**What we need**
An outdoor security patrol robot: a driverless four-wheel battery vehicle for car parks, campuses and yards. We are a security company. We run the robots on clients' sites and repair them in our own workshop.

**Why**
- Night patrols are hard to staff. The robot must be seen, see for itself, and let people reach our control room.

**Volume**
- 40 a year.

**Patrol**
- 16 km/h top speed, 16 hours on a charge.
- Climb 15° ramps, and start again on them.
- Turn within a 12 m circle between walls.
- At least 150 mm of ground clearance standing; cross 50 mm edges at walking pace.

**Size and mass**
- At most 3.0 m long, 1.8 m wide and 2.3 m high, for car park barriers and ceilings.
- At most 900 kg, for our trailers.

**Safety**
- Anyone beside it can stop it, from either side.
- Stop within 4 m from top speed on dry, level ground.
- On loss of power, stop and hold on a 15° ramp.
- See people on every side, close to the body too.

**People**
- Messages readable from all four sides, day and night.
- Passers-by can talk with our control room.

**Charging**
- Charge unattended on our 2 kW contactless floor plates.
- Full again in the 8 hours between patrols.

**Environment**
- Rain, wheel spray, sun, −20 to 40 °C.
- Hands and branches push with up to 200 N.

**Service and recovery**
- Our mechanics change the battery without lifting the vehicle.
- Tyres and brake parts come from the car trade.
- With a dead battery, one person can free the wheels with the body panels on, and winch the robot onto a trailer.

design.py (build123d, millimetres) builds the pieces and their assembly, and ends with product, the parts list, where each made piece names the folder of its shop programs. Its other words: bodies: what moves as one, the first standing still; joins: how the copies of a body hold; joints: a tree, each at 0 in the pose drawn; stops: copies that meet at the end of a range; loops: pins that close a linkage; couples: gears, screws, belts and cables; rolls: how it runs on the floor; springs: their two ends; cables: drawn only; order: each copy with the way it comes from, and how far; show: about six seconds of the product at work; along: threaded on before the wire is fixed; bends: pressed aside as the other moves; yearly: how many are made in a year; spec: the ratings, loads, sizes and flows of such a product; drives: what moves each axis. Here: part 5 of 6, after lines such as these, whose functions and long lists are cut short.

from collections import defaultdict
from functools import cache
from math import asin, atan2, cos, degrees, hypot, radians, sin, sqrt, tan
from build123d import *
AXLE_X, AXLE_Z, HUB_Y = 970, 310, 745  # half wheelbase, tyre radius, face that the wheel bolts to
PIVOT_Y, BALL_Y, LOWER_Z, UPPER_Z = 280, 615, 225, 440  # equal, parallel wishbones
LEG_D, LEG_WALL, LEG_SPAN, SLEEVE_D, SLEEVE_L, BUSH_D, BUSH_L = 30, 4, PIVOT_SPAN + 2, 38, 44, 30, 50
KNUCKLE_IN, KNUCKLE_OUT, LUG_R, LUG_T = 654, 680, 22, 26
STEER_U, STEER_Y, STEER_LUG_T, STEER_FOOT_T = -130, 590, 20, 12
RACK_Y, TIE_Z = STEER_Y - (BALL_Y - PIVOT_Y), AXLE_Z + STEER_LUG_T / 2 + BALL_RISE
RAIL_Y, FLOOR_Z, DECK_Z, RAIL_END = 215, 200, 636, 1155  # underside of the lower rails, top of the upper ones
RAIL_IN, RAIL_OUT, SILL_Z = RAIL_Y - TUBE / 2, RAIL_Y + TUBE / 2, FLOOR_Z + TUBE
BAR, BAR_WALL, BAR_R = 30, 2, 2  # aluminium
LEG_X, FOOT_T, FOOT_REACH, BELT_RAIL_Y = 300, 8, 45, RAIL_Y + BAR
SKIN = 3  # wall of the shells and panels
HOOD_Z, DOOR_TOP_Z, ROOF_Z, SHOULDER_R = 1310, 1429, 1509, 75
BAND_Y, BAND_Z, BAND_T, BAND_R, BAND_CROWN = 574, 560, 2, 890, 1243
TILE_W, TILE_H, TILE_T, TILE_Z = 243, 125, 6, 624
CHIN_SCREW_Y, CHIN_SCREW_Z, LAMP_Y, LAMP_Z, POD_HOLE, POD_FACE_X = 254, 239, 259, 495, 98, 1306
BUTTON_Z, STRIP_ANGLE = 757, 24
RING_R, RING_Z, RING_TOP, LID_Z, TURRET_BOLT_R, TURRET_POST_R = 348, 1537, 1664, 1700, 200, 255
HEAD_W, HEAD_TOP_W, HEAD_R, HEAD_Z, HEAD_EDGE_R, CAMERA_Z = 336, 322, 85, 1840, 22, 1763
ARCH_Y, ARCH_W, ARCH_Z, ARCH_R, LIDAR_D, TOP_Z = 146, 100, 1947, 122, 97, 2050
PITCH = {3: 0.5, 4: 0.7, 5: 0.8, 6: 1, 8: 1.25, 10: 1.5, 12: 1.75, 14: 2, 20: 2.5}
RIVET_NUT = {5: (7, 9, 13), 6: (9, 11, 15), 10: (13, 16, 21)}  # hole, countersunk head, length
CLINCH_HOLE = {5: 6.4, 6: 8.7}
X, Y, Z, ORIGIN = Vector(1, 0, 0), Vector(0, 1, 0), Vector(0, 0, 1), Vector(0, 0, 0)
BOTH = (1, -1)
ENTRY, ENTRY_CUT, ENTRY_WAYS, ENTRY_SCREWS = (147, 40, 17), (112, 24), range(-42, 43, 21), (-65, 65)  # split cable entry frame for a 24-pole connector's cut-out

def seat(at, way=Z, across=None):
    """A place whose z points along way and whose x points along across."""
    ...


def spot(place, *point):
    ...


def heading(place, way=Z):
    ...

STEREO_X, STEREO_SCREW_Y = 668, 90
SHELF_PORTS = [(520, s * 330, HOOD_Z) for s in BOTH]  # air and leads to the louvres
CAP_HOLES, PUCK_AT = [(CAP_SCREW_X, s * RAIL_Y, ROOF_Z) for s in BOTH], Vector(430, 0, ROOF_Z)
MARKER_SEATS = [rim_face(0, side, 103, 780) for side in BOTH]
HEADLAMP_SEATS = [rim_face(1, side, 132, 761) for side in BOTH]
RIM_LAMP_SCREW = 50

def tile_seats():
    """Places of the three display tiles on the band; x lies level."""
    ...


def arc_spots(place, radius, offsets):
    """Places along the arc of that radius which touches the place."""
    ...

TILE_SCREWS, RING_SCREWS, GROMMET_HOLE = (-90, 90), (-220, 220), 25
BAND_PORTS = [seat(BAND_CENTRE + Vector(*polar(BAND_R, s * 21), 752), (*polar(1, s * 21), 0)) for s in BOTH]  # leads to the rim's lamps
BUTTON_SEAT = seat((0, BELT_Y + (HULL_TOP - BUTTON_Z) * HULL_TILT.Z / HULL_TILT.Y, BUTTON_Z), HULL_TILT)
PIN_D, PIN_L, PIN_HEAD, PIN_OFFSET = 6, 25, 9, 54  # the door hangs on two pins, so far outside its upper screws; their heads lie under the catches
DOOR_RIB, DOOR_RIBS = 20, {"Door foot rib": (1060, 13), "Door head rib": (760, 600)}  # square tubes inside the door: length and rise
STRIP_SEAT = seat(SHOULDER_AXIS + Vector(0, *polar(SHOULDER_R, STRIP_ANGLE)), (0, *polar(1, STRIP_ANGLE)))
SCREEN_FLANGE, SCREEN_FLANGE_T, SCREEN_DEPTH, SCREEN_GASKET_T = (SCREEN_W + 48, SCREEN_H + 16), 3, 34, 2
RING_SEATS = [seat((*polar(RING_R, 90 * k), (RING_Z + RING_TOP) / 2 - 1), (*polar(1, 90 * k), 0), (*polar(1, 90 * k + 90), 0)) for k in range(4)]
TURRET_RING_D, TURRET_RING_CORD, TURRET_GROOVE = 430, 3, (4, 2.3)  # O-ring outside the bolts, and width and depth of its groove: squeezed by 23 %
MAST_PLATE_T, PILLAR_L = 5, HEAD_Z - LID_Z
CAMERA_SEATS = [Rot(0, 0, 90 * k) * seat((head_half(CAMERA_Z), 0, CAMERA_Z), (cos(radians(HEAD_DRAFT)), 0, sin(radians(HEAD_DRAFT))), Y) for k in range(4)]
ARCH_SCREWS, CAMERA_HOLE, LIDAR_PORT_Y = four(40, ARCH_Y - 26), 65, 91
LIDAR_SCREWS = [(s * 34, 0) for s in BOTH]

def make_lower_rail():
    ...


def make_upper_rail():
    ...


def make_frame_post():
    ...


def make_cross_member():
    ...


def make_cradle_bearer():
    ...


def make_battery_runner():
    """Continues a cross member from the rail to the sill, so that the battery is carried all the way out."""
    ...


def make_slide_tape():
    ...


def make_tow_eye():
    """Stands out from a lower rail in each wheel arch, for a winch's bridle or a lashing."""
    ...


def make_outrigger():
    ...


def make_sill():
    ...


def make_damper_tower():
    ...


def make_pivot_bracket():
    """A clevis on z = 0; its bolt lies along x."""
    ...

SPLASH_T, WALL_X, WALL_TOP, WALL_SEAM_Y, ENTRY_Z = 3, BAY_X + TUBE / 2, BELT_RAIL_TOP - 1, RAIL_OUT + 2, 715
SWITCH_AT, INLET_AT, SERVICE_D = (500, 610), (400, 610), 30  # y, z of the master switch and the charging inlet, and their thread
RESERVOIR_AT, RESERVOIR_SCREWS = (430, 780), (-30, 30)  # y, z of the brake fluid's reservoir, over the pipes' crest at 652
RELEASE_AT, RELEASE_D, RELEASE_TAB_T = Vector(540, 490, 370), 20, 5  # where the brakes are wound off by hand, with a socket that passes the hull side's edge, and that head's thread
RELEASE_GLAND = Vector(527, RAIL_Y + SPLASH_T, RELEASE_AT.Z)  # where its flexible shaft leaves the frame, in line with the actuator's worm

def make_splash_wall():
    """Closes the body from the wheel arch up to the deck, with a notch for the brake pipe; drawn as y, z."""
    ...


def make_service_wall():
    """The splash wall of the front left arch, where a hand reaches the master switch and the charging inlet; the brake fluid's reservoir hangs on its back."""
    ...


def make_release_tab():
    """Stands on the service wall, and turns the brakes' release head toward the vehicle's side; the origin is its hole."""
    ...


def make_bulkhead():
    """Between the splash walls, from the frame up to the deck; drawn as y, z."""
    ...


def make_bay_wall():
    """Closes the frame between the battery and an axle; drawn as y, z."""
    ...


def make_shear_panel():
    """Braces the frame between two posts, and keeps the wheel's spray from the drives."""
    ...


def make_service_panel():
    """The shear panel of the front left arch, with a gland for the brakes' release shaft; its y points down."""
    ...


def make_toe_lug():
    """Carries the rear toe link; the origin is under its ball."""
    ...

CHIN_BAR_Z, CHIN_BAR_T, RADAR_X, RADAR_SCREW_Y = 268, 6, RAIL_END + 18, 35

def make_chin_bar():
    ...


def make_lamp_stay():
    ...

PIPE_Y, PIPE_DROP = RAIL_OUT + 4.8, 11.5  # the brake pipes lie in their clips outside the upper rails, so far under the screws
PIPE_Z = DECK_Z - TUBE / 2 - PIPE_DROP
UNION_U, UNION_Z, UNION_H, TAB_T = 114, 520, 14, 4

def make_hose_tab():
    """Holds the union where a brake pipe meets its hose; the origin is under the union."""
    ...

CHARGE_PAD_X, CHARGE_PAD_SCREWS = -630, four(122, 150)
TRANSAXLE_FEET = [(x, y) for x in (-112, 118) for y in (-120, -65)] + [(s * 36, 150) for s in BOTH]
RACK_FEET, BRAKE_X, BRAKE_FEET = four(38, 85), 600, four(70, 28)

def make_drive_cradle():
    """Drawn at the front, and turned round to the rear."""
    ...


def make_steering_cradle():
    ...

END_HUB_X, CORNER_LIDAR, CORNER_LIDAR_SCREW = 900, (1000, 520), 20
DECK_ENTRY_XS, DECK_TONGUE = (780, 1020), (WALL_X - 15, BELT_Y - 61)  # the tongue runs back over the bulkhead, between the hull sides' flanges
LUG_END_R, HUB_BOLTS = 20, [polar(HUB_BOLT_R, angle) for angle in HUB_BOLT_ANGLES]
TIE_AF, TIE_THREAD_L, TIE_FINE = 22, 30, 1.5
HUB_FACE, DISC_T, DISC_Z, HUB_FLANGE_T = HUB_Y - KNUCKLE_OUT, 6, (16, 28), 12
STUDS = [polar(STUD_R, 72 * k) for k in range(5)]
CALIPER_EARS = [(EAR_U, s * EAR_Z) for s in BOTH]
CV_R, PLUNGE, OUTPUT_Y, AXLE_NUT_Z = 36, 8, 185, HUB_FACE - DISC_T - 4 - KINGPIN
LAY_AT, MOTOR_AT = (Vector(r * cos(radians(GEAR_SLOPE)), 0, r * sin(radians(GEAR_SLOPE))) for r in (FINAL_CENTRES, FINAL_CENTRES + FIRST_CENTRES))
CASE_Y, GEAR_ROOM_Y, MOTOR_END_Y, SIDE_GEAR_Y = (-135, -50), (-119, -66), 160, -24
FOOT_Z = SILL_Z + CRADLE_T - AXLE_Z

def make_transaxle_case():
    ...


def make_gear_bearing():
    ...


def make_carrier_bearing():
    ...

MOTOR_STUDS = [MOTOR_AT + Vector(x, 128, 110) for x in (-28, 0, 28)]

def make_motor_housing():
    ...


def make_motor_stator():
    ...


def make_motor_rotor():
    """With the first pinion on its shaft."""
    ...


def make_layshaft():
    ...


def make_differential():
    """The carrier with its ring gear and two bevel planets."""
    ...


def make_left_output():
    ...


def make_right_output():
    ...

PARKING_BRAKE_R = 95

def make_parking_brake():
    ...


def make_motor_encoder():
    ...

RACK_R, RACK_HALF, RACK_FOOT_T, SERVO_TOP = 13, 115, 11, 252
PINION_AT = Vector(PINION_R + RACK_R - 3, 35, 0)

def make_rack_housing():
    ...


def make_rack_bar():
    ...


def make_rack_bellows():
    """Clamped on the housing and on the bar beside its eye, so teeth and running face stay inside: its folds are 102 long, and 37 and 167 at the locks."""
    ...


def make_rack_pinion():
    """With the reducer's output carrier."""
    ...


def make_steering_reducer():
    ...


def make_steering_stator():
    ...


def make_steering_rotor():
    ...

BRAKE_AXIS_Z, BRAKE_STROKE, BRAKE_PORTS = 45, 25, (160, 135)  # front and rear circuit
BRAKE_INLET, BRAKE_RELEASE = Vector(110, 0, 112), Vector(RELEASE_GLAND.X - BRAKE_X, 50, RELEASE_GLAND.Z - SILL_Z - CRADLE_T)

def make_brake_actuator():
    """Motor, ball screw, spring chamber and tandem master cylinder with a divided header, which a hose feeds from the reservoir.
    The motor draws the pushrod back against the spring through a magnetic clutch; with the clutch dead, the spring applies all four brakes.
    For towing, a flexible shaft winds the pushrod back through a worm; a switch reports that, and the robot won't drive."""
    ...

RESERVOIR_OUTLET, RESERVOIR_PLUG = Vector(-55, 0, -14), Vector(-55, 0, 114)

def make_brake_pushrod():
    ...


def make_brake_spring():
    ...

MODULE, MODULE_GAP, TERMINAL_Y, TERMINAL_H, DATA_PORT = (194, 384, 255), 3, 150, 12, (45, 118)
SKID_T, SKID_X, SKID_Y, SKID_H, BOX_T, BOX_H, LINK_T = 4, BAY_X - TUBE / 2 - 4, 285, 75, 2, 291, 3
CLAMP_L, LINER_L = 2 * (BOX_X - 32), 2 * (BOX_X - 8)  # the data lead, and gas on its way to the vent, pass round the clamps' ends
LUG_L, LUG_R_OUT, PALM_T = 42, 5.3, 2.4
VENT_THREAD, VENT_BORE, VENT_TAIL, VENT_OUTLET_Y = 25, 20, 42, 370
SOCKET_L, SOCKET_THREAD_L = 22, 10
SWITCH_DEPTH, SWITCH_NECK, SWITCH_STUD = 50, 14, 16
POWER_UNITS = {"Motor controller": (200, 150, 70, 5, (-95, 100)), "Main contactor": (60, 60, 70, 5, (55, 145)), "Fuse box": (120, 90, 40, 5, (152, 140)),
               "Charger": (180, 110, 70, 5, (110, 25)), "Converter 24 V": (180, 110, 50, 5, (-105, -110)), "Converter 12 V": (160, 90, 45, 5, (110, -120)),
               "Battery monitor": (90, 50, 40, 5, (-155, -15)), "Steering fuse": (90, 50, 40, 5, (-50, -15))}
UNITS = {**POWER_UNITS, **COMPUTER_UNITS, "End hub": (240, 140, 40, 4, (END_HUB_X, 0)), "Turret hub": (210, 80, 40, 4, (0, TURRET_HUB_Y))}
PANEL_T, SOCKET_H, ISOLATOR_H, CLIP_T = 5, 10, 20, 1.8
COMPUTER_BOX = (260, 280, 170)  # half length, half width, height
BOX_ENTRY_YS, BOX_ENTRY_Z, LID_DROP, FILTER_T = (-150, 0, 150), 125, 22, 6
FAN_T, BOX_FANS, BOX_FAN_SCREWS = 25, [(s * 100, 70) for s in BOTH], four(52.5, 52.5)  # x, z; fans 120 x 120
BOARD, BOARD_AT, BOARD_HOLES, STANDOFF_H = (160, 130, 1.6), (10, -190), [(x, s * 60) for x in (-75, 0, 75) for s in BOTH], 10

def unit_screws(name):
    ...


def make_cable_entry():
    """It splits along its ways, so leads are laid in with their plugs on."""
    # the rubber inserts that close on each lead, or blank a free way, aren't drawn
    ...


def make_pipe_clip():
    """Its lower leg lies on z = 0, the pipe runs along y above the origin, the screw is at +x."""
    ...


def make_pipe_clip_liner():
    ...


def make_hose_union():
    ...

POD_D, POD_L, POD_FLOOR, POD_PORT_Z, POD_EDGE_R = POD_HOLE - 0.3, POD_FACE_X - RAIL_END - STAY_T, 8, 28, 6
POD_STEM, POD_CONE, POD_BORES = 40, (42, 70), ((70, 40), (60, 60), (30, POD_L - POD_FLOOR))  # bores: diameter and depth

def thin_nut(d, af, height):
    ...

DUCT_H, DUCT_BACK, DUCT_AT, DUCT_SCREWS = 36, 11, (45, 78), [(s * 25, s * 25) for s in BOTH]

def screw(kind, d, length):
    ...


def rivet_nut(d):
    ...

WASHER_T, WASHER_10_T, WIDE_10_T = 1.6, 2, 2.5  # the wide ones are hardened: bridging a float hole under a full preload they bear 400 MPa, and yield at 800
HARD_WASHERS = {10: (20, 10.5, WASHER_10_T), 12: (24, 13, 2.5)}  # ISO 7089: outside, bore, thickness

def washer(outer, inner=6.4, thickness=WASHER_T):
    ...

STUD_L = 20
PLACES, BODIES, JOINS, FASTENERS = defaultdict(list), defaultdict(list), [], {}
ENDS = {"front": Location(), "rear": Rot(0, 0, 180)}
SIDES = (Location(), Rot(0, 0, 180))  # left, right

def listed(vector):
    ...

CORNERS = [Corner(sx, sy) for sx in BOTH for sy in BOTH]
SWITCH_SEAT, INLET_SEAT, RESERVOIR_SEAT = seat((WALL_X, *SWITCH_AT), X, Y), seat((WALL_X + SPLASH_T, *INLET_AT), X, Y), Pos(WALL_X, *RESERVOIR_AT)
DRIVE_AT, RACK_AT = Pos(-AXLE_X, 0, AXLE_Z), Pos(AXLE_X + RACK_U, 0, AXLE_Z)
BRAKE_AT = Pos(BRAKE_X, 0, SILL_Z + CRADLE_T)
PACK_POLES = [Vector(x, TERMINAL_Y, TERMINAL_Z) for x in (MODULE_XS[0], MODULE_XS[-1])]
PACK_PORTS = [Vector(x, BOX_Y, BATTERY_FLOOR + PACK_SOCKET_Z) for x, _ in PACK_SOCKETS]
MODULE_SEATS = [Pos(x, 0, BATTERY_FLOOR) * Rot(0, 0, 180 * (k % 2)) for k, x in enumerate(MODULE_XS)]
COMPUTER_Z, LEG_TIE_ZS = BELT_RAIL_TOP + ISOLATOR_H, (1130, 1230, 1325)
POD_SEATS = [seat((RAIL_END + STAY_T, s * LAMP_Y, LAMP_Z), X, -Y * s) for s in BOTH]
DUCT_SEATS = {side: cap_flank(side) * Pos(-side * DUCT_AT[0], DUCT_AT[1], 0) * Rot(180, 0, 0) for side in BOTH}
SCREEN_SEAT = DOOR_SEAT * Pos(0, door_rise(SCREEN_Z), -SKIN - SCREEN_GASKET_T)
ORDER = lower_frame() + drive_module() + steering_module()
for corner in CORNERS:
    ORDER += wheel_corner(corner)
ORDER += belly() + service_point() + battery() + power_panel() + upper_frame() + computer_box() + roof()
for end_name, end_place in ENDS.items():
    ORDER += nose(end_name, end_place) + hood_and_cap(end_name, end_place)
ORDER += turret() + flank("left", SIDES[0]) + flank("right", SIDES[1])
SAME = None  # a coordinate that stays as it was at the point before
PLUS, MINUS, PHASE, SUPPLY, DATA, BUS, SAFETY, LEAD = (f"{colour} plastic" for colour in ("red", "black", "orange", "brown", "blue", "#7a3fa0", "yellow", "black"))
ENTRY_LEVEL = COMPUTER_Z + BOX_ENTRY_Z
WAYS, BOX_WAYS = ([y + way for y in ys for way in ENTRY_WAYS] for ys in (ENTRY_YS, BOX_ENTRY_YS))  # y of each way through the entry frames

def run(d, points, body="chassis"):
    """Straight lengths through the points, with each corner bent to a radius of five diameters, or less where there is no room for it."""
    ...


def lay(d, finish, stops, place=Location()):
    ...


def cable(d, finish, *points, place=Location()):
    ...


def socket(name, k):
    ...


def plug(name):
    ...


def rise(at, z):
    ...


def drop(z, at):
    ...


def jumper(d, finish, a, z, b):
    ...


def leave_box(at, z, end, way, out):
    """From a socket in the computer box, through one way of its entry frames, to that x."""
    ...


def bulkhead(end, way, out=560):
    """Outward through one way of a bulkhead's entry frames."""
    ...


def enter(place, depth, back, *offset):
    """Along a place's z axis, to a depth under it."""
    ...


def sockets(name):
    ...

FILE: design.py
def battery_cables():
    """In the pack, and from its sockets through the master switch and the monitor's shunt to the fuse box."""
    fuse, monitor, charger = sockets("Fuse box"), sockets("Battery monitor"), sockets("Charger")
    minus, plus, data = (port + Y * SOCKET_L for port in PACK_PORTS[:3])
    tails = [port - Y * SOCKET_THREAD_L for port in PACK_PORTS]
    for finish, pole, tail, s in zip((MINUS, PLUS), PACK_POLES, tails, BOTH):
        cable(11, finish, pole + Vector(s * LUG_L, 0, LUG_R_OUT), (tail.X, SAME, SAME), tail)
    ports = [sorted((spot(place, s * DATA_PORT[0], DATA_PORT[1], MODULE[2] + 4) for s in BOTH), key=lambda at: at.X) for place in MODULE_SEATS]
    level = ports[0][0].Z + 24
    cable(4, BUS, *rise(ports[2][1], tails[2].Z), tails[2])
    jumper(4, BUS, ports[2][0], level, ports[0][1])
    cable(4, BUS, *rise(ports[0][0], level), (-CLAMP_L / 2 - 16, SAME, SAME), (SAME, -DATA_PORT[1], SAME), *drop(level, ports[1][0]))
    jumper(4, BUS, ports[1][1], level, ports[3][0])
    # a silicone hose, 25 inside, with a band clip at each end, leads the vent's gas out under the belly; it is undone with the pack's plugs
    cable(33, LEAD, PACK_PORTS[3] + Y * VENT_TAIL, (SAME, VENT_OUTLET_Y, SAME), (SAME, SAME, FLOOR_Z + VENT_TAIL))
    studs = [spot(SWITCH_SEAT, s * SWITCH_STUD, 0, -SWITCH_DEPTH) for s in (-1, 1)]
    cable(11, PLUS, plus, (SAME, 330, SAME), (290, studs[0].Y, studs[0].Z), studs[0])
    cable(11, PLUS, studs[1], (290, SAME, SAME), (fuse[7].X, 400, 745), *drop(745, fuse[7]))
    cable(11, MINUS, minus, (SAME, 330, SAME), (monitor[0].X, SAME, 738), *drop(738, monitor[0]))
    cable(11, MINUS, *rise(monitor[2], 802), (fuse[5].X - 60, fuse[5].Y, SAME), *drop(802, fuse[5]))
    cable(5, BUS, data, (SAME, 300, SAME), (SAME, SAME, 728), (15, 215, SAME), (SAME, 12, SAME), (-120, 8, SAME), *drop(728, monitor[1] + Y * 4))
    jumper(5, BUS, monitor[1] - Y * 4, 745, charger[1] - Y * 4)
    jumper(12, SUPPLY, fuse[3], 765, charger[5])
    cable(12, SUPPLY, *rise(Vector(CHARGE_PAD_X + 40, 0, FLOOR_Z + 28), 560), (-590, WAYS[4], 620), *bulkhead(-1, 4, 590)[::-1], (-260, SAME, 765), (-20, SAME, SAME), *drop(765, charger[0]))
    cable(12, SUPPLY, INLET_SEAT.position - X * SOCKET_THREAD_L, (380, SAME, SAME), (SAME, 330, 690), (SAME, 20, SAME), (250, SAME, 785), *drop(785, charger[3]))

def traction_cables():
    fuse, contactor, controller, steering = (sockets(name) for name in ("Fuse box", "Main contactor", "Motor controller", "Steering fuse"))
    jumper(11, PLUS, fuse[4], 765, contactor[0])
    jumper(11, PLUS, contactor[1], 765, controller[5])
    jumper(11, MINUS, fuse[0], 785, controller[4])
    for k, stud in enumerate(MOTOR_STUDS[::-1]):
        lane = WAYS[6 + k]
        cable(11, PHASE, *rise(controller[k], 765), (-225, lane, 765), (-330, lane, ENTRY_Z), *bulkhead(-1, 6 + k, 520), (-600, SAME, SAME), *drop(650 + 25 * k, spot(DRIVE_AT, *stud)))
    encoder, brake = spot(DRIVE_AT, *MOTOR_AT + Vector(0, MOTOR_END_Y + 10, 34)), spot(DRIVE_AT, *MOTOR_AT + Vector(PARKING_BRAKE_R, -170, 0))
    cable(6, LEAD, *rise(encoder, 660), (-640, encoder.Y, ENTRY_Z), *bulkhead(-1, 9)[::-1], (-340, 150, SAME), (-250, 160, 790), (-130, SAME, SAME), *drop(790, controller[3] + Y * 4))
    cable(6, SAFETY, *leave_box(plug("parking brake"), 866, -1, 3, 375), (SAME, SAME, ENTRY_Z), *bulkhead(-1, 0), (-645, brake.Y, 670), (SAME, SAME, brake.Z), brake)
    cable(5, SAFETY, *leave_box(plug("traction"), 935, -1, 5, 385), (SAME, -64, 800), (SAME, SAME, 670), (SAME, 60, SAME), (-260, SAME, SAME), (-230, 90, SAME), (SAME, 130, SAME), spot(PLACES["Motor controller"][0], -100, 30, 29))
    cable(6, SAFETY, *leave_box(plug("contactor"), 914, 1, 6, 345), (SAME, SAME, 735), (240, 75, 735), (55, 92, 735), (55, 92, 690), (55, 115, 690))
    jumper(10, SUPPLY, fuse[1], 775, socket("Converter 24 V", 5))
    jumper(8, SUPPLY, fuse[2], 752, socket("Converter 12 V", 2))
    servo, actuator = spot(RACK_AT, *PINION_AT + Z * SERVO_TOP), spot(BRAKE_AT, -72, 0, 140)
    jumper(6, PLUS, contactor[1] - Y * 7, 742, steering[0])
    jumper(6, MINUS, fuse[6], 730, steering[1])
    cable(10, SUPPLY, *rise(steering[2], 790), (215, 80, SAME), (290, WAYS[8], 740), *bulkhead(1, 8, 700), *drop(ENTRY_Z, servo + Y * 14))
    cable(5, SAFETY, *leave_box(plug("steering"), 908, 1, 8, 365), (SAME, SAME, 740), *bulkhead(1, 6, 700), *drop(700, servo))
    cable(8, SUPPLY, *rise(socket("Converter 24 V", 4), 740), (SAME, -195, SAME), (250, -180, 700), *bulkhead(1, 0, 580), (SAME, SAME, 560), *drop(470, actuator - Y * 20))
    cable(5, SAFETY, *leave_box(plug("service brake"), 915, 1, 5, 380), (SAME, SAME, ENTRY_Z + 20), *bulkhead(1, 3, 560), (SAME, SAME, 560), *drop(480, actuator - Y * 7))
    cable(5, BUS, *leave_box(socket("Vehicle controller", 6), 955, -1, 7, 345), (SAME, SAME, 745), (-240, -5, 745), (-150, 5, 785), *drop(785, controller[3] - Y * 4))
    jumper(5, BUS, controller[3] + X * 5, 752, socket("Charger", 1) + Y * 4)
    cable(5, BUS, *leave_box(socket("Vehicle controller", 8), 968, 1, 7, 395), (SAME, SAME, 770), *bulkhead(1, 5, 545), (SAME, SAME, 560), *drop(480, actuator + Y * 7))
    cable(5, BUS, *rise(actuator + Y * 20, 450), (620, SAME, SAME), (SAME, SAME, 620), *drop(620, servo - Y * 14))


def brake_service_lines():
    """The feed hose, which falls all the way from the reservoir, the level switch's lead, and the flexible shaft of the hand release."""
    cable(12, LEAD, *rise(spot(RESERVOIR_SEAT, *RESERVOIR_OUTLET), ENTRY_Z + 2), (SAME, WAYS[9], ENTRY_Z), (640, SAME, SAME), *drop(560, spot(BRAKE_AT, *BRAKE_INLET)))
    cable(4, LEAD, *leave_box(socket("Vehicle controller", 1), 964, 1, 14, 340), (SAME, RESERVOIR_AT[0], SAME), *drop(ENTRY_LEVEL, spot(RESERVOIR_SEAT, *RESERVOIR_PLUG)))
    lay(12, LEAD, [["chassis", at, Y] for at in (spot(BRAKE_AT, *BRAKE_RELEASE), RELEASE_GLAND + Y * 30, RELEASE_AT - Y * SOCKET_THREAD_L)])


def box_cables():
    """What stays in the computer box, and what feeds it."""
    autonomy, video, switch, router, vehicle = "Autonomy computer", "Video computer", "Ethernet switch", "Cellular router", "Vehicle controller"
    fused = sockets("Fuse block")
    fans = [Vector(x, COMPUTER_BOX[1] - BOX_T - FAN_T / 2, COMPUTER_Z + z + 60) for x, z in BOX_FANS]
    cable(10, SUPPLY, *leave_box(fused[0], ENTRY_LEVEL, -1, 2, 345), (SAME, SAME, 735), *drop(735, socket("Converter 24 V", 0)))
    cable(8, SUPPLY, *leave_box(socket("LED controller", 5), ENTRY_LEVEL, 1, 4, 365), (SAME, SAME, 745), *drop(745, socket("Converter 12 V", 4)))
    loads = ((socket(vehicle, 3), 900), (plug("supply"), 890), (fans[0], 975), (socket("Audio amplifier", 4), 890), (socket(router, 7), 930),
             (socket(autonomy, 6), 940), (fans[1], 970), (socket("Inertial unit", 1), 885), (socket(video, 0), 925), (socket(switch, 3), 900))
    for way, (load, z) in zip(fused[1:], loads):
        jumper(3 if load in fans else 5, SUPPLY, way, z, load)
    for finish, a, z, b in ((SAFETY, socket(vehicle, 4), 890, plug("controller")), (DATA, socket(switch, 8), 925, socket(video, 2)),
                            (DATA, socket(switch, 0), 930, socket(autonomy, 5)), (DATA, socket(switch, 9), 965, socket(router, 3)),
                            (DATA, socket(switch, 1), 920, socket(vehicle, 7)), (DATA, socket(switch, 2), 890, socket("LED controller", 4)),
                            (DATA, socket(switch, 4), 890, socket("Audio amplifier", 7)), (LEAD, socket("Inertial unit", 0), 935, socket(autonomy, 3))):
        jumper(5, finish, a, z, b)
    for side, s, name, way in zip(SIDES, BOTH, ("left", "right"), (12, 2)):
        cable(6, SAFETY, *leave_box(plug(f"{name} stop"), 975 if s > 0 else 925, 1, way, 400), (SAME, s * 330, SAME), (SAME, SAME, BUTTON_Z), (0, SAME, SAME), spot(side * BUTTON_SEAT, 0, 0, -SKIN - 48))
        back = side * SCREEN_SEAT * Pos(0, 0, -SCREEN_DEPTH)
        cable(7, DATA, *leave_box(socket(video, 4 if s > 0 else 1), ENTRY_LEVEL + 17 * (s < 0), s, 10 if s > 0 else 4, 365), (SAME, s * 300, 1060),
              (s * 200, s * 380, 1250), (s * 120, s * 400, 860), (0, SAME, SAME), *enter(back, 0, 110))  # its loop lets the door be stood beside the body


def end_cables(end, s):
    """One end's hub: its feeds, and a lead to everything that it serves; and the leads of that end's loudspeaker and roof antenna."""
    outer, inner = ([socket("End hub", 8 * row + k) for k in range(8)] for row in (1, 0))
    trunk, low_volts, high_volts, bus = (spot(end, *inner[k]) for k in ((2, 4, 5, 6) if s > 0 else (5, 3, 2, 6)))
    cable(9, DATA, *leave_box(socket("Ethernet switch", 7 if s > 0 else 6), ENTRY_LEVEL + 4 * (s < 0), s, 9, 600), *drop(ENTRY_LEVEL, trunk))
    cable(5, BUS, *leave_box(socket("Vehicle controller", 9 if s > 0 else 5), 905 if s > 0 else 935, s, 3 if s > 0 else 8, 600), *drop(ENTRY_LEVEL + 20, bus))
    for start, z, y, to in ((socket("Converter 24 V", 3 if s > 0 else 1), 757, -172, high_volts), (socket("Converter 12 V", 3 if s > 0 else 0), 727 if s > 0 else 778, -85, low_volts)):
        cable(7, SUPPLY, *rise(start, z), (s * 230, y, z), (s * 310, y, min(z, 750)), (s * 425, SAME, SAME), (SAME, SAME, 895), *drop(895, to))
    cable(5, DATA, *rise(inner[3 if s > 0 else 4], 1000), *drop(1220, Vector(STEREO_X, 0, HOOD_Z)), place=end)
    fan, speaker = (DUCT_SEATS[side] * seat(Z * (DUCT_H + depth), -Z) for side, depth in ((1, FILTER_T + FAN_T), (-1, 32)))
    cable(4, LEAD, *rise(inner[1], 980), (*SHELF_PORTS[0][:2], 1230), (SAME, SAME, 1345), *enter(fan, 0, 35), place=end)
    port = spot(end, *SHELF_PORTS[1])
    cable(5, LEAD, *leave_box(socket("Audio amplifier", 3 if s > 0 else 0), 925 if s > 0 else 978, s, 1 if s > 0 else 13, 440), (port.X, port.Y, 1150), (SAME, SAME, 1345), *enter(end * speaker, 0, 35))
    cable(5, LEAD, *leave_box(socket("Cellular router", 2 if s > 0 else 4), 984 if s > 0 else 912, s, 11 if s > 0 else 6, PUCK_AT.X), (SAME, SAME, 1100), *drop(1300, spot(end, *PUCK_AT - Z * 16)))
    tiles, x = tile_seats(), DECK_ENTRY_XS[1]
    cable(5, LEAD, *rise(outer[3], 880), (x, WAYS[5], SAME), (SAME, SAME, 715), (1200, 0, SAME), *enter(tiles[1], 0, 43), place=end)
    cable(5, BUS, *rise(outer[4], 880), (x, WAYS[4], SAME), (SAME, SAME, 705), *drop(705, Vector(RADAR_X, -30, CHIN_BAR_Z + 85)), place=end)
    for n, side in enumerate(BOTH):
        spots, rim, lidar = (outer[k if side > 0 else 7 - k] for k in (2, 1, 0))
        cable(4, LEAD, *enter(tiles[1], 0, 30, 5 * side, 0)[::-1], *enter(tiles[1 + side], 0, 26), place=end)
        cable(4, LEAD, *rise(spots, 880), (x, side * WAYS[6], SAME), (SAME, SAME, 725), (1168, side * 150, SAME), (SAME, SAME, LAMP_Z), spot(POD_SEATS[n], 65, 0, POD_PORT_Z),
              spot(POD_SEATS[n], 0, 0, POD_PORT_Z), spot(POD_SEATS[n], 0, 0, POD_L - POD_BORES[0][1]), place=end)
        port = BAND_PORTS[n]
        for d, start, way, level, last in ((4, rim - Y * 3 * side, 7, 0, enter(HEADLAMP_SEATS[n], 0, 18)), (4, rim + Y * 3 * side, 8, 5.5, [(1168, side * 425, 770), *enter(MARKER_SEATS[n], 0, 28)]),
                                           (5, lidar, 9, -5.5, [(1150, side * 435, 745), (1080, side * 510, 772), (CORNER_LIDAR[0] + 38, SAME, SAME)])):
            through = [spot(port, 0, 0, run_on) + Z * level for run_on in (-110, 24 if level else 12)]
            cable(d, LEAD if d < 5 else DATA, *rise(start, 880), (x, side * WAYS[way], SAME), (SAME, SAME, port.position.Z + level), *through, *last, place=end)


def turret_cables():
    """The trunk and the antenna's leads climb the left rear leg, and the turret's own feed the right one."""
    hub, leg = sockets("Turret hub"), RAIL_Y - BAR / 2
    cable(9, DATA, *leave_box(socket("Ethernet switch", 11), 984, -1, 10, 345), (SAME, SAME, 1020), (-LEG_X - 5, leg - 4.6, 1100), (SAME, SAME, 1400), (0, 30, SAME), (SAME, SAME, 1605), *drop(1605, hub[3]))
    cable(9, SUPPLY, *rise(socket("Converter 24 V", 2), 740), (-200, 8 - leg, SAME), (-345, SAME, SAME), (SAME, SAME, 1020), (-LEG_X, 4.6 - leg, 1100), (SAME, SAME, 1400), (22, -36, SAME), (SAME, SAME, 1615), *drop(1615, hub[4]))
    for unit, k, z, way, x, y in (("Cellular router", 6, 966, 12, 4, 4), ("Inertial unit", 2, 975, 11, 9.2, -4)):  # the antenna's two coaxial leads
        cable(5, LEAD, *leave_box(socket(unit, k), z, -1, way, 300), (SAME, SAME, 1000), (x - LEG_X, leg - 2.6, 1060), (SAME, SAME, 1370 + 2 * y), *drop(1370 + 2 * y, Vector(-y, 0, HEAD_Z - 16)))
    cable(5, DATA, *rise(hub[6], 1665), (45, 60, SAME), (SAME, SAME, 1770), (0, LIDAR_PORT_Y, 1815), (SAME, SAME, 1875), (0, 60, 1912), *drop(1918, Z * ARCH_Z))
    level = RING_SEATS[0].position.Z
    for place, k, way_round in zip(RING_SEATS, (13, 10, 7, 8), ([(230, 215, level)], [], [(-230, 215, level)], [(hub[8].X, hub[8].Y - 20, level), (-150, 140, level), (-150, -200, level)])):
        cable(5, LEAD, *rise(hub[k], level), *way_round, *enter(place, 0, 30))
    for place, k, z in zip(CAMERA_SEATS, (5, 11, 9, 2), (1650, 1640, 1655, 1632)):
        behind, back = enter(place, 45, 55)
        round_the_antenna_leads = [(hub[k].X, 0, z)] if behind.Y < -1 else []
        cable(5, DATA, *rise(hub[k], z), *round_the_antenna_leads, *drop(z, behind), back)
    for side, s, k in zip(SIDES, BOTH, (0, 1)):
        cable(3, LEAD, *rise(hub[k], 1584 - 4 * s), (-35, s * 25, SAME), (SAME, SAME, 1440), *enter(side * STRIP_SEAT, 0, 60))


def corner_lines(c):
    """The brake pipe with its hose, and the wheel sensor's lead; their loops pay out for lock and travel together."""
    knuckle, upper = c.body("knuckle"), c.body("upper arm")
    port, union = spot(BRAKE_AT, BRAKE_PORTS[c.sx < 0], c.sy * 18, BRAKE_AXIS_Z), c.at(UNION_U, PIPE_Y, UNION_Z)
    cable(4.75, "copper", port, (SAME, c.sy * 178, SAME), (SAME, SAME, DECK_Z + 16), (SAME, union.Y, SAME), (SAME, SAME, PIPE_Z), (union.X, SAME, SAME), union + Z * UNION_H)
    lay(9, LEAD, [["chassis", union - Z * UNION_H, -Z], ["chassis", union - Z * 150, -Z], [c.body("lower arm"), c.at(124, 320, 285), c.out], [knuckle, c.at(128, KNUCKLE_OUT - 44, AXLE_Z), c.out]])
    hub = spot(ENDS[c.name.split()[0]], *socket("End hub", 0 if c.sx * c.sy > 0 else 7))
    frame = run(4, [*rise(hub, 875), (c.sx * DECK_ENTRY_XS[0], c.sy * ENTRY_WAYS[-1], SAME), (SAME, SAME, 745), c.at(-120, 170, 700), c.at(-120, 170, 530), c.at(-120, RAIL_OUT, 530)])
    tied = [[upper, at + Z * (LEG_D / 2 + 2.1), c.leg] for at in (c.tie_spots()[0] - c.leg * 6, c.tie_spots()[1] + c.leg * 10)]
    lay(4, LEAD, [*frame, *tied, [upper, c.at(-118, 480, UPPER_Z + 50), c.out], [upper, c.at(-112, 545, UPPER_Z - 20), c.out * 0.5 - Z],
                  *run(4, [c.at(-76, 630, AXLE_Z + 76), c.at(-76, KNUCKLE_OUT + 6, AXLE_Z + 76), c.at(-31.2, KNUCKLE_OUT + 6, AXLE_Z + 31.2)], knuckle)])


battery_cables()
traction_cables()
brake_service_lines()
box_cables()
turret_cables()
for end_place, end_sign in zip(ENDS.values(), BOTH):
    end_cables(end_place, end_sign)
for corner in CORNERS:
    corner_lines(corner)


# ================================================================ the pieces
STEEL, SHEET_ALLOY, TUBE_ALLOY = "structural steel S355", "aluminium 5052-H32", "aluminium 6063-T6"
BLACK, WHITE = "#1b1b1d paint", "#f1f1f0 paint"
MADE = [
    (STEEL, BLACK, "Lower rail", "Upper rail", "Frame post", "Cross member", "Cradle bearer", "Outrigger", "Sill", "Damper tower", "Pivot bracket", "Splash wall", "Shear panel", "Toe lug", "Chin bar", "Lamp stay",
     "Drive cradle", "Steering cradle", "Wishbone leg", "Bush sleeve", "Apex block", "Ball neck", "Ball cup", "Hose tab", "Arm gusset", "Steering foot", "Steering lug",
     "Battery runner", "Tow eye", "Service wall", "Service panel", "Release tab", "Bulkhead", "Bay wall"),
    (STEEL, "#5a6068 paint", "Battery skid", "Battery wall", "Socket wall", "Battery collar", "Battery lid", "Battery clamp"),
    ("foam", "dark grey foam", "Battery gasket", "Screen gasket"),
    ("PC V0", "black plastic", "Lid liner", "Module packer", "End packer"),
    ("steel C45", "zinc steel", "Tie rod"),
    ("alloy steel 42CrMo4", "zinc steel", "Ball spacer", "Ball seat"),
    ("aluminium 6061-T6", "aluminium", "Knuckle", "Turret plate", "Mast plate", "Frame foot"),
    ("aluminium 6061-T6", BLACK, "Turret post", "Lamp pod"),
    (TUBE_ALLOY, "aluminium", "Roof leg", "Belt prop", "Belt rail", "Body cross", "Roof beam", "Hood arm", "Belt stub", "Top stub", *DOOR_RIBS),
    (TUBE_ALLOY, BLACK, "Turret collar"),
    (SHEET_ALLOY, "aluminium", "Power panel", "Computer box", "Computer lid", "Door bracket", "Door hanger", "Door shim", "Hood foot", "Head foot"),
    (SHEET_ALLOY, BLACK, "Belly plate", "Hull side", "Deck", "Nose band", "Turret floor", "Turret drum", "Arch"),
    (SHEET_ALLOY, WHITE, "Door", "Roof panel", "Button plate"),
    (SHEET_ALLOY, "#55575c paint", "Screen bezel"),
    ("ASA", "#f1f1f0 plastic", "Hood"),
    ("ASA", "#323235 plastic", "Roof cap", "Belt rim", "Turret lid", "Camera head"),
    ("ASA", "#232326 plastic", "Chin"),
    ("PA12", "#2b2b2e plastic", "Stereo housing", "Door catch", "Louvre duct", "Speaker duct", "Head vent"),
    ("copper", "tin", "Battery link", "Fuse link"),
    ("FR4", "green", "Safety board"),
]


def threads(d, points, way, length, male=False, pitch=None):
    return [{"male": male, "d": d, "pitch": pitch or PITCH[d], "from": listed(p), "to": listed(Vector(p) + Vector(way) * length)} for p in points]


def bought(name, material, finish, grams, *tapped):
    return {"bought": name, "material": material, "finish": finish, "grams": grams, **({"threads": [t for group in tapped for t in group]} if tapped else {})}


def tile_threads(radius, offsets):
    return [t for at in arc_spots(Location(), radius, offsets) for t in threads(4, [spot(at, 0, 0, 0.15)], heading(at), TILE_T - 1)]


TRANSAXLE = ("electric transaxle: permanent-magnet motor 48 V 5 kW, 30 N m continuous to 1,600 rpm, 50 N m for 60 s, 3,500 rpm, with encoder, "
             "two-stage helical gearbox 25:1, bevel differential, spring brake 24 V 50 W 60 N m, IP66")
STEERING = "steering rack 130 mm stroke 3 kN with planetary reducer 30:1 and servo 48 V 400 W, CAN driver with safe torque off, spring-applied holding brake, absolute encoder and clamped bellows, IP67"
BRAKE = ("fail-safe electric brake actuator 24 V 200 W 2 kN: spring-applied (16 N/mm, free length 165 mm), held off through a clutch 24 V 12 W, "
         "with CAN driver, monitored worm release for a flexible shaft, and tandem master cylinder 20 mm for a remote reservoir, IP67")
SHAFT = "half shaft 335 mm with a plunging inner and a fixed outer constant-velocity joint, and boots"
MASTER_SWITCH = "battery master switch 80 V 250 A with lockable key and detents, M30 neck, IP67"
BODY_SEAL = "EPDM sponge T-section seal, self-adhesive, cut to length"
DAMPER = "coil-over damper 350 mm between eyes, spring 60 N/mm, free length 284 mm, with a ride-height collar, and a rubber buffer in a steel stop cup"
HUB = "hub bearing unit 5 x 114.3, sealed double-row, with wheel speed sensor"
ROAD_WHEEL = "alloy wheel 17 x 7J ET40 with centre cap and tubeless tyre 205/45 R17"
ROD_ENDS = {kind: (f"rod end M14 x {pitch}, male, right-hand, bore 14, 21 kN", pitch) for kind, pitch in (("", PITCH[14]), (" fine", TIE_FINE))}
BALL_JOINT = "spherical plain bearing 14 x 34 x 19, steel on PTFE, sealed, 127 kN radial and 25 kN axial"
BUSH, P_CLIP = "wishbone bush 12 x 30 x 50, rubber and steel", "P-clip 5 mm, band 12 wide, rubber-lined steel, M5"
TOP_LIDAR, STOP_BUTTON = "3D lidar 32 channels 24 V 15 W, Ethernet, IP68", "stop button 22 mm, latching, 2 NC, IP67"
HEADLAMP, SPOT_LAMP = "LED headlamp 12 V 12 W IP67", "round LED lamp 70 mm 12 V 10 W IP67, push-in, with its O-ring 65 x 3"
RATINGS = {"Motor controller": ("motor controller 48 V 250 A with two-channel safe torque off (24 V), CAN, IP65", 3400), "Main contactor": ("sealed contactor 48 V 250 A, coil 24 V, with precharge and a mirror contact", 650),
           "Fuse box": ("sealed fuse box 80 V with a minus bar, a 160 A main fuse, and branch fuses of 40, 25 and 15 A", 650), "Fuse block": ("fuse block 32 V 25 A, eleven ways of 2 to 10 A", 300),
           "Steering fuse": ("sealed two-pole junction 80 V with a 25 A fuse", 180), "Battery monitor": ("battery monitor 48 V with a 300 A shunt, master of the modules' bus, CAN, IP65", 350),
           "Charger": ("battery charger 58.4 V 30 A with inputs for the pad and the wired inlet, CAN, IP65", 2900), "Converter 24 V": ("DC converter 48 V to 24 V 40 A, fused outputs, IP65", 1900), "Converter 12 V": ("DC converter 48 V to 12 V 40 A, fused outputs, IP65", 1200),
           "Autonomy computer": ("fanless autonomy computer 24 V 120 W", 4500), "Video computer": ("fanless video computer 24 V 60 W, with two fused 24 V 3 A screen outputs", 2600), "Ethernet switch": ("Ethernet switch 24 V 10 W, twelve ports", 700),
           "Inertial unit": ("inertial unit with satellite receiver and antenna socket, 24 V 2 W", 200), "Cellular router": ("cellular and Wi-Fi router 24 V 8 W", 500), "Vehicle controller": ("vehicle controller 24 V 5 W, four CAN ports, 24 V high-side outputs and 0 to 5 V inputs", 700),
           "Audio amplifier": ("audio amplifier 24 V 2 x 25 W", 350), "LED controller": ("LED display controller 12 V 5 W", 260),
           "End hub": ("sealed junction module 24 V and 12 V with Ethernet switch, lamp and fan outputs, and a CAN node with a radar port and two wheel-pulse inputs", 1100),
           "Turret hub": ("sealed junction module 24 V 15 A with a 12 V 15 A converter, fused outputs, PoE switch and fourteen sockets", 700)}
LAMP_THREADS = threads(4, [(s * RIM_LAMP_SCREW, 0) for s in BOTH], Z, 7)
BOUGHT = {
    "Transaxle case": bought(TRANSAXLE, "aluminium A356", "aluminium", 9500, threads(10, [(*p, FOOT_Z) for p in TRANSAXLE_FEET], Z, 20)),
    "Motor housing": bought(TRANSAXLE, "aluminium A356", "#30343a paint", 5900),
    "Motor stator": bought(TRANSAXLE, "electrical steel M270-35A", "copper", 15500),
    "Motor rotor": bought(TRANSAXLE, "steel", "steel", 9000),
    "Layshaft": bought(TRANSAXLE, "steel", "steel", 2900),
    "Differential": bought(TRANSAXLE, "steel", "blackened steel", 8000),
    "Left output": bought(TRANSAXLE, "steel", "steel", 1500),
    "Right output": bought(TRANSAXLE, "steel", "steel", 1200),
    "Gear bearing": bought(TRANSAXLE, "bearing steel", "chrome", 125),
    "Carrier bearing": bought(TRANSAXLE, "bearing steel", "chrome", 150),
    "Parking brake": bought(TRANSAXLE, "steel", "zinc steel", 8500),
    "Motor encoder": bought(TRANSAXLE, "aluminium", "black plastic", 200),
    "Inner CV joint": bought(SHAFT, "steel", "blackened steel", 1400),
    "Outer CV joint": bought(SHAFT, "steel", "blackened steel", 1400, threads(20, [Z * (AXLE_NUT_Z - 4)], Z, 26, True, 1.5)),
    "Axle nut": bought("self-locking flanged axle nut M20 x 1.5", "steel", "zinc steel", 85, threads(20, [ORIGIN], Z, 20, pitch=1.5)),
    "CV cage": bought(SHAFT, "steel", "steel", 180),
    "Half shaft": bought(SHAFT, "steel", BLACK, 1400),
    "CV boot": bought(SHAFT, "rubber CR", "black rubber", 90),
    "Rack housing": bought(STEERING, "aluminium A356", "aluminium", 1300),
    "Rack bar": bought(STEERING, "steel", "chrome", 2200, threads(14, [(0, s * RACK_Y, STEER_LUG_T / 2) for s in BOTH], -Z, STEER_LUG_T)),
    "Rack pinion": bought(STEERING, "steel", "steel", 550),
    "Rack bellows": bought(STEERING, "rubber CR", "black rubber", 45),
    "Housing clamp": bought(STEERING, "stainless steel 304", "steel", 7),
    "Bar clamp": bought(STEERING, "stainless steel 304", "steel", 4),
    "Steering reducer": bought(STEERING, "steel", "steel", 1200),
    "Steering stator": bought(STEERING, "aluminium", BLACK, 1900),
    "Steering rotor": bought(STEERING, "steel", "steel", 480),
    "Brake actuator": bought(BRAKE, "aluminium", "aluminium", 4600, threads(8, BRAKE_FEET, Z, 16)),
    "Brake pushrod": bought(BRAKE, "steel", "steel", 450),
    "Brake spring": bought(BRAKE, "spring steel", "blackened steel", 180),
    "Brake reservoir": bought("remote brake fluid reservoir 0.3 l with level switch and M6 bushes", "PP", "white plastic", 140, threads(6, [(0, y, 0) for y in RESERVOIR_SCREWS], -X, 14)),
    "Release head": bought("M20 bulkhead end, with an 8 mm hexagon, of a sealed flexible drive shaft 430 mm, 5 N m", "zinc steel", "zinc steel", 60,
                           threads(RELEASE_D, [ORIGIN], -Z, SOCKET_THREAD_L, True, 1.5)),
    "Pivot shim": bought("shim ring DIN 988 13 x 19, chosen from 0.3 to 2 thick", "steel", "zinc steel", 1),
    "Wedge washer": bought("wedge-locking washer pair M14, 15.2 x 23 x 3.4", "steel", "zinc steel", 6),
    "Damper body": bought(DAMPER, "steel", BLACK, 1500),
    "Damper rod": bought(DAMPER, "steel", "blackened steel", 950),
    "Damper buffer": bought(DAMPER, "rubber CR", "black rubber", 23),
    "Front spring": bought(DAMPER, "spring steel", BLACK, 1400),
    "Rear spring": bought(DAMPER, "spring steel", "#a5161d paint", 1400),
    **{f"Rod end{kind}": bought(name, "zinc steel", "zinc steel", 88, threads(14, [Z * -60], Z, 36, True, pitch)) for kind, (name, pitch) in ROD_ENDS.items()},
    **{f"Rod end ball{kind}": bought(name, "bearing steel", "chrome", 38) for kind, (name, _) in ROD_ENDS.items()},
    "Joint race": bought(BALL_JOINT, "bearing steel", "blackened steel", 48),
    "Joint ball": bought(BALL_JOINT, "bearing steel", "chrome", 38),
    "Circlip": bought("bore circlip DIN 472 34 x 1.5, groove 35.7 x 1.6", "spring steel", "blackened steel", 3) | {"flexible": True},
    "Hose union": bought("brake hose bulkhead union M10 x 1, for 4.75 mm pipe", "zinc steel", "zinc steel", 22, threads(10, [ORIGIN], -Z, UNION_H, True, 1)),
    "Pipe clip": bought(P_CLIP, "zinc steel", "zinc steel", 4.2),
    "Pipe clip liner": bought(P_CLIP, "rubber", "black rubber", 0.6) | {"flexible": True},
    **{name: bought("cable tie 4.8 x 200, nylon, 220 N", "PA66", "black plastic", 1) | {"flexible": True} for name in ("Leg tie", "Feed tie", "Arm tie")},
    "Bush": bought(BUSH, "steel", "black rubber", 70),
    "Bush core": bought(BUSH, "steel", "zinc steel", 65),
    "Hub housing": bought(HUB, "steel", "blackened steel", 1900, threads(12, HUB_BOLTS, Z, HUB_FLANGE_T)),
    "Hub flange": bought(HUB, "steel", "blackened steel", 2100, threads(12, [(*p, HUB_FACE) for p in STUDS], Z, 32, True, 1.5)),
    "Brake disc": bought("brake disc 260 x 12, 5 x 114.3", "cast iron", "blackened steel", 4700),
    "Brake caliper": bought("floating brake caliper with pads, for a disc 260 x 12", "cast iron", "zinc steel", 3800, threads(10, CALIPER_EARS, Z, 13)),
    "Wheel": bought(ROAD_WHEEL, "aluminium A356", "#101012 paint", 9000),
    "Tyre": bought(ROAD_WHEEL, "rubber NR", "#2c2c2e rubber", 9400),
    "White ring": bought("whitewall ring 17 inch", "rubber EPDM", "white plastic", 190),
    "Wheel nut": bought("wheel nut M12 x 1.5, closed", "steel", "chrome", 38, threads(12, [ORIGIN], Z, 23, pitch=1.5)),
    "Centre cap": bought(ROAD_WHEEL, "ABS", "black plastic", 25),
    "Battery module": bought("lithium iron phosphate battery 12.8 V 300 Ah with protection, thermistors, heater, two data ports and sunk handles", "ABS", "#24405e plastic", 31000,
                             threads(8, [(0, s * TERMINAL_Y, MODULE[2] + TERMINAL_H) for s in BOTH], -Z, 16)),
    "Battery pad": bought("firm closed-cell EPDM foam strip 32 x 4, self-adhesive, 70 kPa at a quarter", "foam", "dark grey foam", 18),
    "Pack fuse": bought("bolt-down battery fuse 200 A, 150 V DC, breaks 20 kA, M8 tags at 70 mm", "copper", "white plastic", 70),
    "Terminal boot": bought("insulating boot for an M10 stud and a 35 mm2 cable", "rubber EPDM", "red rubber", 6),
    "Slide tape": bought("UHMW polyethylene slide tape 40 x 1, self-adhesive", "UHMW-PE", "white plastic", 37) | {"flexible": True},
    "Cable lug": bought("cable lug 35 mm2, M8", "copper", "tin", 12),
    **{name: bought(rating, "PA6", finish, grams, threads(d, [ORIGIN], -Z, SOCKET_THREAD_L, True, 1.5)) for name, rating, finish, grams, d in (
        ("Power socket", "touch-safe keyed battery socket 200 A, M20, IP67", "orange plastic", 45, 20), ("Data socket", "panel socket M12, five pins, M16 thread, IP67", "black plastic", 15, 16),
        ("Charge inlet", "charging inlet 60 V 40 A with cap, M30, IP67", "black plastic", 60, SERVICE_D))},
    **{name: bought(rating, "aluminium", "aluminium", 35, threads(VENT_THREAD, [ORIGIN], -Z, SOCKET_THREAD_L, True, 1.5)) for name, rating in (
        ("Pack vent", "two-stage battery vent M25 x 1.5 with a tail for 25 mm hose: breathing membrane, IP67, and pressure relief at 5 kPa"),
        ("Vent outlet", "bulkhead hose tail M25 x 1.5 for 25 mm hose, with an insect screen"))},
    "Master switch": bought(MASTER_SWITCH, "PBT-GF30", "black plastic", 330, threads(SERVICE_D, [ORIGIN], Z, SWITCH_NECK, True, 1.5)),
    "Master key": bought(MASTER_SWITCH, "PA6", "red plastic", 18),
    "Cable entry": bought("split cable entry frame 147 x 40, five ways of 3 to 14 mm, M5 bushes, IP65", "PA6", "#4a4d52 plastic", 85, threads(5, [(x, 0) for x in ENTRY_SCREWS], Z, 13)),
    **{name: bought(BODY_SEAL, "foam", "black rubber", grams) for name, grams in (("Hood seal", 11), ("Cap seal", 30), ("Door head seal", 28))},
    "Hood foot seal": bought("closed-cell EPDM sponge strip 6 x 3, self-adhesive, cut to length", "foam", "black rubber", 9),
    "Door foot seal": bought("EPDM sponge sill seal 7 x 6 with an upstand, self-adhesive, cut to length", "foam", "black rubber", 20),
    "Turret O-ring": bought(f"O-ring {TURRET_RING_D} x {TURRET_RING_CORD}, EPDM 70", "rubber EPDM", "black rubber", 11),
    "Door pin": bought(f"knurled pin {PIN_D} x {PIN_L} with a countersunk head and a tapered tip", "stainless steel 304", "steel", 5),
    "Mast pillar": bought(f"hexagon pillar M5 x {PILLAR_L}, male and female", "zinc steel", "zinc steel", 60, threads(5, [ORIGIN], Z, 14), threads(5, [Z * PILLAR_L], Z, 10, True)),
    "Head sleeve": bought("spacer sleeve for M5, 5.3 x 10 x 3", "stainless steel 304", "steel", 1.3),
    "Louvre filter": bought("fan filter 60 x 60 with a G3 mat", "PA6", "black plastic", 8),
    "Box filter": bought("fan filter 120 x 120 with a G3 mat", "PA6", "black plastic", 30),
    **{name: bought(rating, "aluminium", "#3b4350 paint" if name in POWER_UNITS else "#26282c paint", grams, threads(UNITS[name][3], unit_screws(name), Z, 12)) for name, (rating, grams) in RATINGS.items()},
    "Charge pad": bought("inductive charging receiver 2 kW", "aluminium", "black plastic", 4500, threads(5, CHARGE_PAD_SCREWS, Z, 12)),
    "Radar": bought("radar 77 GHz 12 V 5 W, CAN", "PBT-GF30", "black plastic", 320, threads(5, [(0, s * RADAR_SCREW_Y) for s in BOTH], Z, 12)),
    "Isolator": bought("rubber buffer mount 20 x 20 M6, two studs 18 mm", "steel", "black rubber", 24, threads(6, [ORIGIN], -Z, 18, True), threads(6, [Z * ISOLATOR_H], Z, 18, True)),

    "Cable gland M20": bought("split cable gland M20 x 1.5, passes a 15 mm plug, IP67", "PA6", "black plastic", 12, threads(20, [ORIGIN], -Z, 10, True, 1.5)),
    "Breather": bought("membrane breather M16 x 1.5, IP67", "PA6", "black plastic", 4, threads(16, [ORIGIN], -Z, 10, True, 1.5)),
    **{f"Gland nut M{d}": bought(f"gland lock nut M{d} x 1.5", "PA6", "black plastic", 3, threads(d, [ORIGIN], Z, 6, pitch=1.5)) for d in (16, 20, VENT_THREAD, SERVICE_D)},
    "Grommet": bought("open grommet for a 25 mm hole in 2 mm sheet", "rubber EPDM", "black rubber", 3),
    "Display tile": bought("flexible outdoor LED display module 12 V 15 W", "silicone", "#5c5c5a plastic", 330, tile_threads(BAND_R, TILE_SCREWS)),
    "Ring display": bought("flexible outdoor LED display module 12 V 30 W", "silicone", "#5c5c5a plastic", 700, tile_threads(RING_R, RING_SCREWS)),
    "Front marker lamp": bought("LED marker lamp 12 V 3 W IP67, smoked lens", "PC", "#221d20 plastic", 55, LAMP_THREADS),
    "Rear marker lamp": bought("LED marker and stop lamp 12 V 3 W IP67, red lens", "PC", "#9c1419 plastic", 55, LAMP_THREADS),
    "Headlamp": bought(HEADLAMP, "aluminium", BLACK, 170, LAMP_THREADS),
    "Headlamp lens": bought(HEADLAMP, "PC", "white plastic", 12),
    "Spot lamp": bought(SPOT_LAMP, "aluminium", "blackened steel", 220),
    "Lamp ring": bought(SPOT_LAMP, "rubber EPDM", "black rubber", 2),
    "Spot lens": bought(SPOT_LAMP, "PC", "white plastic", 14),
    "Shoulder lamp": bought("flexible LED light strip 12 V 8 W IP67", "silicone", "#f0a3b8 plastic", 80),
    "Stereo camera": bought("stereo camera with microphone, PoE 4 W", "aluminium", "black plastic", 170),
    "Corner lidar": bought("solid-state 3D lidar 24 V 7 W, Ethernet, IP67", "aluminium", "#6b6e72 paint", 340, threads(4, [(s * CORNER_LIDAR_SCREW, 0) for s in BOTH], Z, 10)),
    "Top lidar base": bought(TOP_LIDAR, "aluminium", "aluminium", 380, threads(5, LIDAR_SCREWS, Z, 12)),
    "Top lidar window": bought(TOP_LIDAR, "PC", "#15151a plastic", 400),
    "Top lidar cap": bought(TOP_LIDAR, "aluminium", "aluminium", 80),
    "Antenna": bought("satellite and cellular dome antenna with a lead for each, M16 stud", "ASA", "white plastic", 480, threads(16, [ORIGIN], -Z, 16, True, 1.5)),
    "Roof antenna": bought("low Wi-Fi antenna 50 x 16, M16 stud, IP67", "ASA", "#323235 plastic", 60, threads(16, [ORIGIN], -Z, 16, True, 1.5)),
    "Antenna nut": bought("panel nut M16 x 1.5", "brass", "nickel", 12, threads(16, [ORIGIN], Z, 6, pitch=1.5)),
    "Dome camera": bought("flush dome camera, PoE 6 W, IP67", "aluminium", "#141418 plastic", 330, threads(64, [ORIGIN], -Z, 45, True, 2)),
    "Camera nut": bought("camera mounting nut M64 x 2", "PA6", "black plastic", 14, threads(64, [ORIGIN], Z, 8, pitch=2)),
    "Side screen": bought("outdoor bar touch screen 21 inch 24 V 35 W, front IP65", "aluminium", "#33333a plastic", 3300),
    "Stop button": bought(STOP_BUTTON, "PC", "#8e1c2b plastic", 90, threads(22, [ORIGIN], -Z, 24, True, 1.5)),
    "Stop contacts": bought(STOP_BUTTON + ", contact block", "PA6", "yellow plastic", 60, threads(22, [ORIGIN], Z, 22, pitch=1.5)),
    "Fan": bought("axial fan 60 x 60 x 25, 24 V 2 W, 38 m3/h", "PBT-GF30", "black plastic", 60),
    "Box fan": bought("axial fan 120 x 120 x 25, 24 V 4 W, 135 m3/h", "PBT-GF30", "black plastic", 160),
    "Speaker": bought("weatherproof loudspeaker 66 x 66, 4 ohm, 15 W", "steel", "blackened steel", 190),
    **{f"Rivet nut M{d}": bought(f"blind rivet nut M{d}, countersunk head, steel", "zinc steel", "zinc steel", grams, threads(d, [Z * -4], -Z, RIVET_NUT[d][2] - 4))
       for d, grams in zip(RIVET_NUT, (2, 4, 10))},
    **{f"Hard washer M{d}": bought(f"hardened washer M{d}, {outer} x {thickness}, ISO 7089, 300 HV", "zinc steel", "zinc steel", grams)
       for (d, (outer, _, thickness)), grams in zip(HARD_WASHERS.items(), (3.6, 6.3))},
    "Wide washer M6": bought("hardened wide washer M6, 18 x 1.6, ISO 7093-1, 300 HV", "zinc steel", "zinc steel", 3),
    "Wide washer M10": bought("hardened wide washer M10, 30 x 2.5, ISO 7093-1, 300 HV", "zinc steel", "zinc steel", 12),
    **{f"Clinch nut M{d}": {"bought": f"CLINCH M{d}"} for d in CLINCH_HOLE},
    **{name: {"bought": standard} for name, standard in (*((f"Nyloc nut M{d}", f"ISO10511 M{d}") for d in (4, 6, 8, 12)), ("Lock nut M14", "ISO4035 M14"), ("Lock nut M14 fine", f"ISO4035 M14x{TIE_FINE}"),
                                                         ("Union nut", "ISO4035 M10x1"), ("Washer M10", "ISO7089 M10"), ("Stud M4", f"STUD M4x{STUD_L}"), ("Standoff M3", f"STANDOFF M3x{STANDOFF_H}"))},
}
STANDARDS = {"Cap screw": "ISO4762 M", "Button screw": "ISO7380 M", "Countersunk screw": "ISO10642 M", "Tapping screw": "TAPPING "}
SPECIALS = {"Hex bolt": ("hexagon bolt ISO 4014, class 10.9", "zinc steel", 85, 30), "Security screw": ("pin-hex security button screw, stainless A2", "stainless steel 304", 5, None)}  # grams, length of thread
for screw_name, (kind, d, length) in FASTENERS.items():
    if kind in STANDARDS:
        BOUGHT[screw_name] = {"bought": f"{STANDARDS[kind]}{d}x{length}"}
    else:
        words, metal, grams, threaded = SPECIALS[kind]
        BOUGHT[screw_name] = bought(f"{words}, M{d} x {length}", metal, "zinc steel", grams, threads(d, [Z * -length], Z, threaded or length, True))


def copies(name, piece):
    return [place * piece for place in PLACES[name]]


if __name__ == "__main__":
    assembly = Compound(children=[
        *copies("Lower rail", make_lower_rail()),  # Lower rail
        *copies("Upper rail", make_upper_rail()),  # Upper rail
        *copies("Cross member", make_cross_member()),  # Cross member
        *copies("Sill", make_sill()),  # Sill
        *copies("Cradle bearer", make_cradle_bearer()),  # Cradle bearer
        *copies("Damper tower", make_damper_tower()),  # Damper tower
        *copies("Bulkhead", make_bulkhead()),  # Bulkhead
        *copies("Frame post", make_frame_post()),  # Frame post
        *copies("Outrigger", make_outrigger()),  # Outrigger
        *copies("Rivet nut M6", rivet_nut(6)),  # Rivet nut M6
        *copies("Battery runner", make_battery_runner()),  # Battery runner
        *copies("Rivet nut M10", rivet_nut(10)),  # Rivet nut M10
        *copies("Tow eye", make_tow_eye()),  # Tow eye
        *copies("Pivot bracket", make_pivot_bracket()),  # Pivot bracket
        *copies("Service wall", make_service_wall()),  # Service wall
        *copies("Lamp stay", make_lamp_stay()),  # Lamp stay
        *copies("Shear panel", make_shear_panel()),  # Shear panel
        *copies("Service panel", make_service_panel()),  # Service panel
        *copies("Release tab", make_release_tab()),  # Release tab
        *copies("Hose tab", make_hose_tab()),  # Hose tab
        *copies("Splash wall", make_splash_wall()),  # Splash wall
        *copies("Toe lug", make_toe_lug()),  # Toe lug
        *copies("Chin bar", make_chin_bar()),  # Chin bar
        *copies("Bay wall", make_bay_wall()),  # Bay wall
        *copies("Slide tape", make_slide_tape()),  # Slide tape
        *copies("Cable entry", make_cable_entry()),  # Cable entry
        *copies("Button screw M5x12", screw(*FASTENERS["Button screw M5x12"])),  # Button screw M5x12
        *copies("Rivet nut M5", rivet_nut(5)),  # Rivet nut M5
        *copies("Pipe clip", make_pipe_clip()),  # Pipe clip
        *copies("Pipe clip liner", make_pipe_clip_liner()),  # Pipe clip liner
        *copies("Hose union", make_hose_union()),  # Hose union
        *copies("Union nut", thin_nut(10, 16, 5)),  # Union nut
        *copies("Transaxle case", make_transaxle_case()),  # Transaxle case
        *copies("Motor housing", make_motor_housing()),  # Motor housing
        *copies("Motor stator", make_motor_stator()),  # Motor stator
        *copies("Parking brake", make_parking_brake()),  # Parking brake
        *copies("Motor encoder", make_motor_encoder()),  # Motor encoder
        *copies("Gear bearing", make_gear_bearing()),  # Gear bearing
        *copies("Carrier bearing", make_carrier_bearing()),  # Carrier bearing
        *copies("Motor rotor", make_motor_rotor()),  # Motor rotor
        *copies("Layshaft", make_layshaft()),  # Layshaft
        *copies("Differential", make_differential()),  # Differential
        *copies("Left output", make_left_output()),  # Left output
        *copies("Right output", make_right_output()),  # Right output
        *copies("Drive cradle", make_drive_cradle()),  # Drive cradle
        *copies("Cap screw M10x25", screw(*FASTENERS["Cap screw M10x25"])),  # Cap screw M10x25
        *copies("Washer M10", washer(20, 10.5, WASHER_10_T)),  # Washer M10
        *copies("Cap screw M10x16", screw(*FASTENERS["Cap screw M10x16"])),  # Cap screw M10x16
        *copies("Brake actuator", make_brake_actuator()),  # Brake actuator
        *copies("Brake pushrod", make_brake_pushrod()),  # Brake pushrod
        *copies("Brake spring", make_brake_spring()),  # Brake spring
        *copies("Steering cradle", make_steering_cradle()),  # Steering cradle
        *copies("Cap screw M8x20", screw(*FASTENERS["Cap screw M8x20"])),  # Cap screw M8x20
        *copies("Rack housing", make_rack_housing()),  # Rack housing
        *copies("Rack bar", make_rack_bar()),  # Rack bar
        *copies("Rack pinion", make_rack_pinion()),  # Rack pinion
        *copies("Steering reducer", make_steering_reducer()),  # Steering reducer
        *copies("Steering stator", make_steering_stator()),  # Steering stator
        *copies("Steering rotor", make_steering_rotor()),  # Steering rotor
        *copies("Rack bellows", make_rack_bellows()),  # Rack bellows
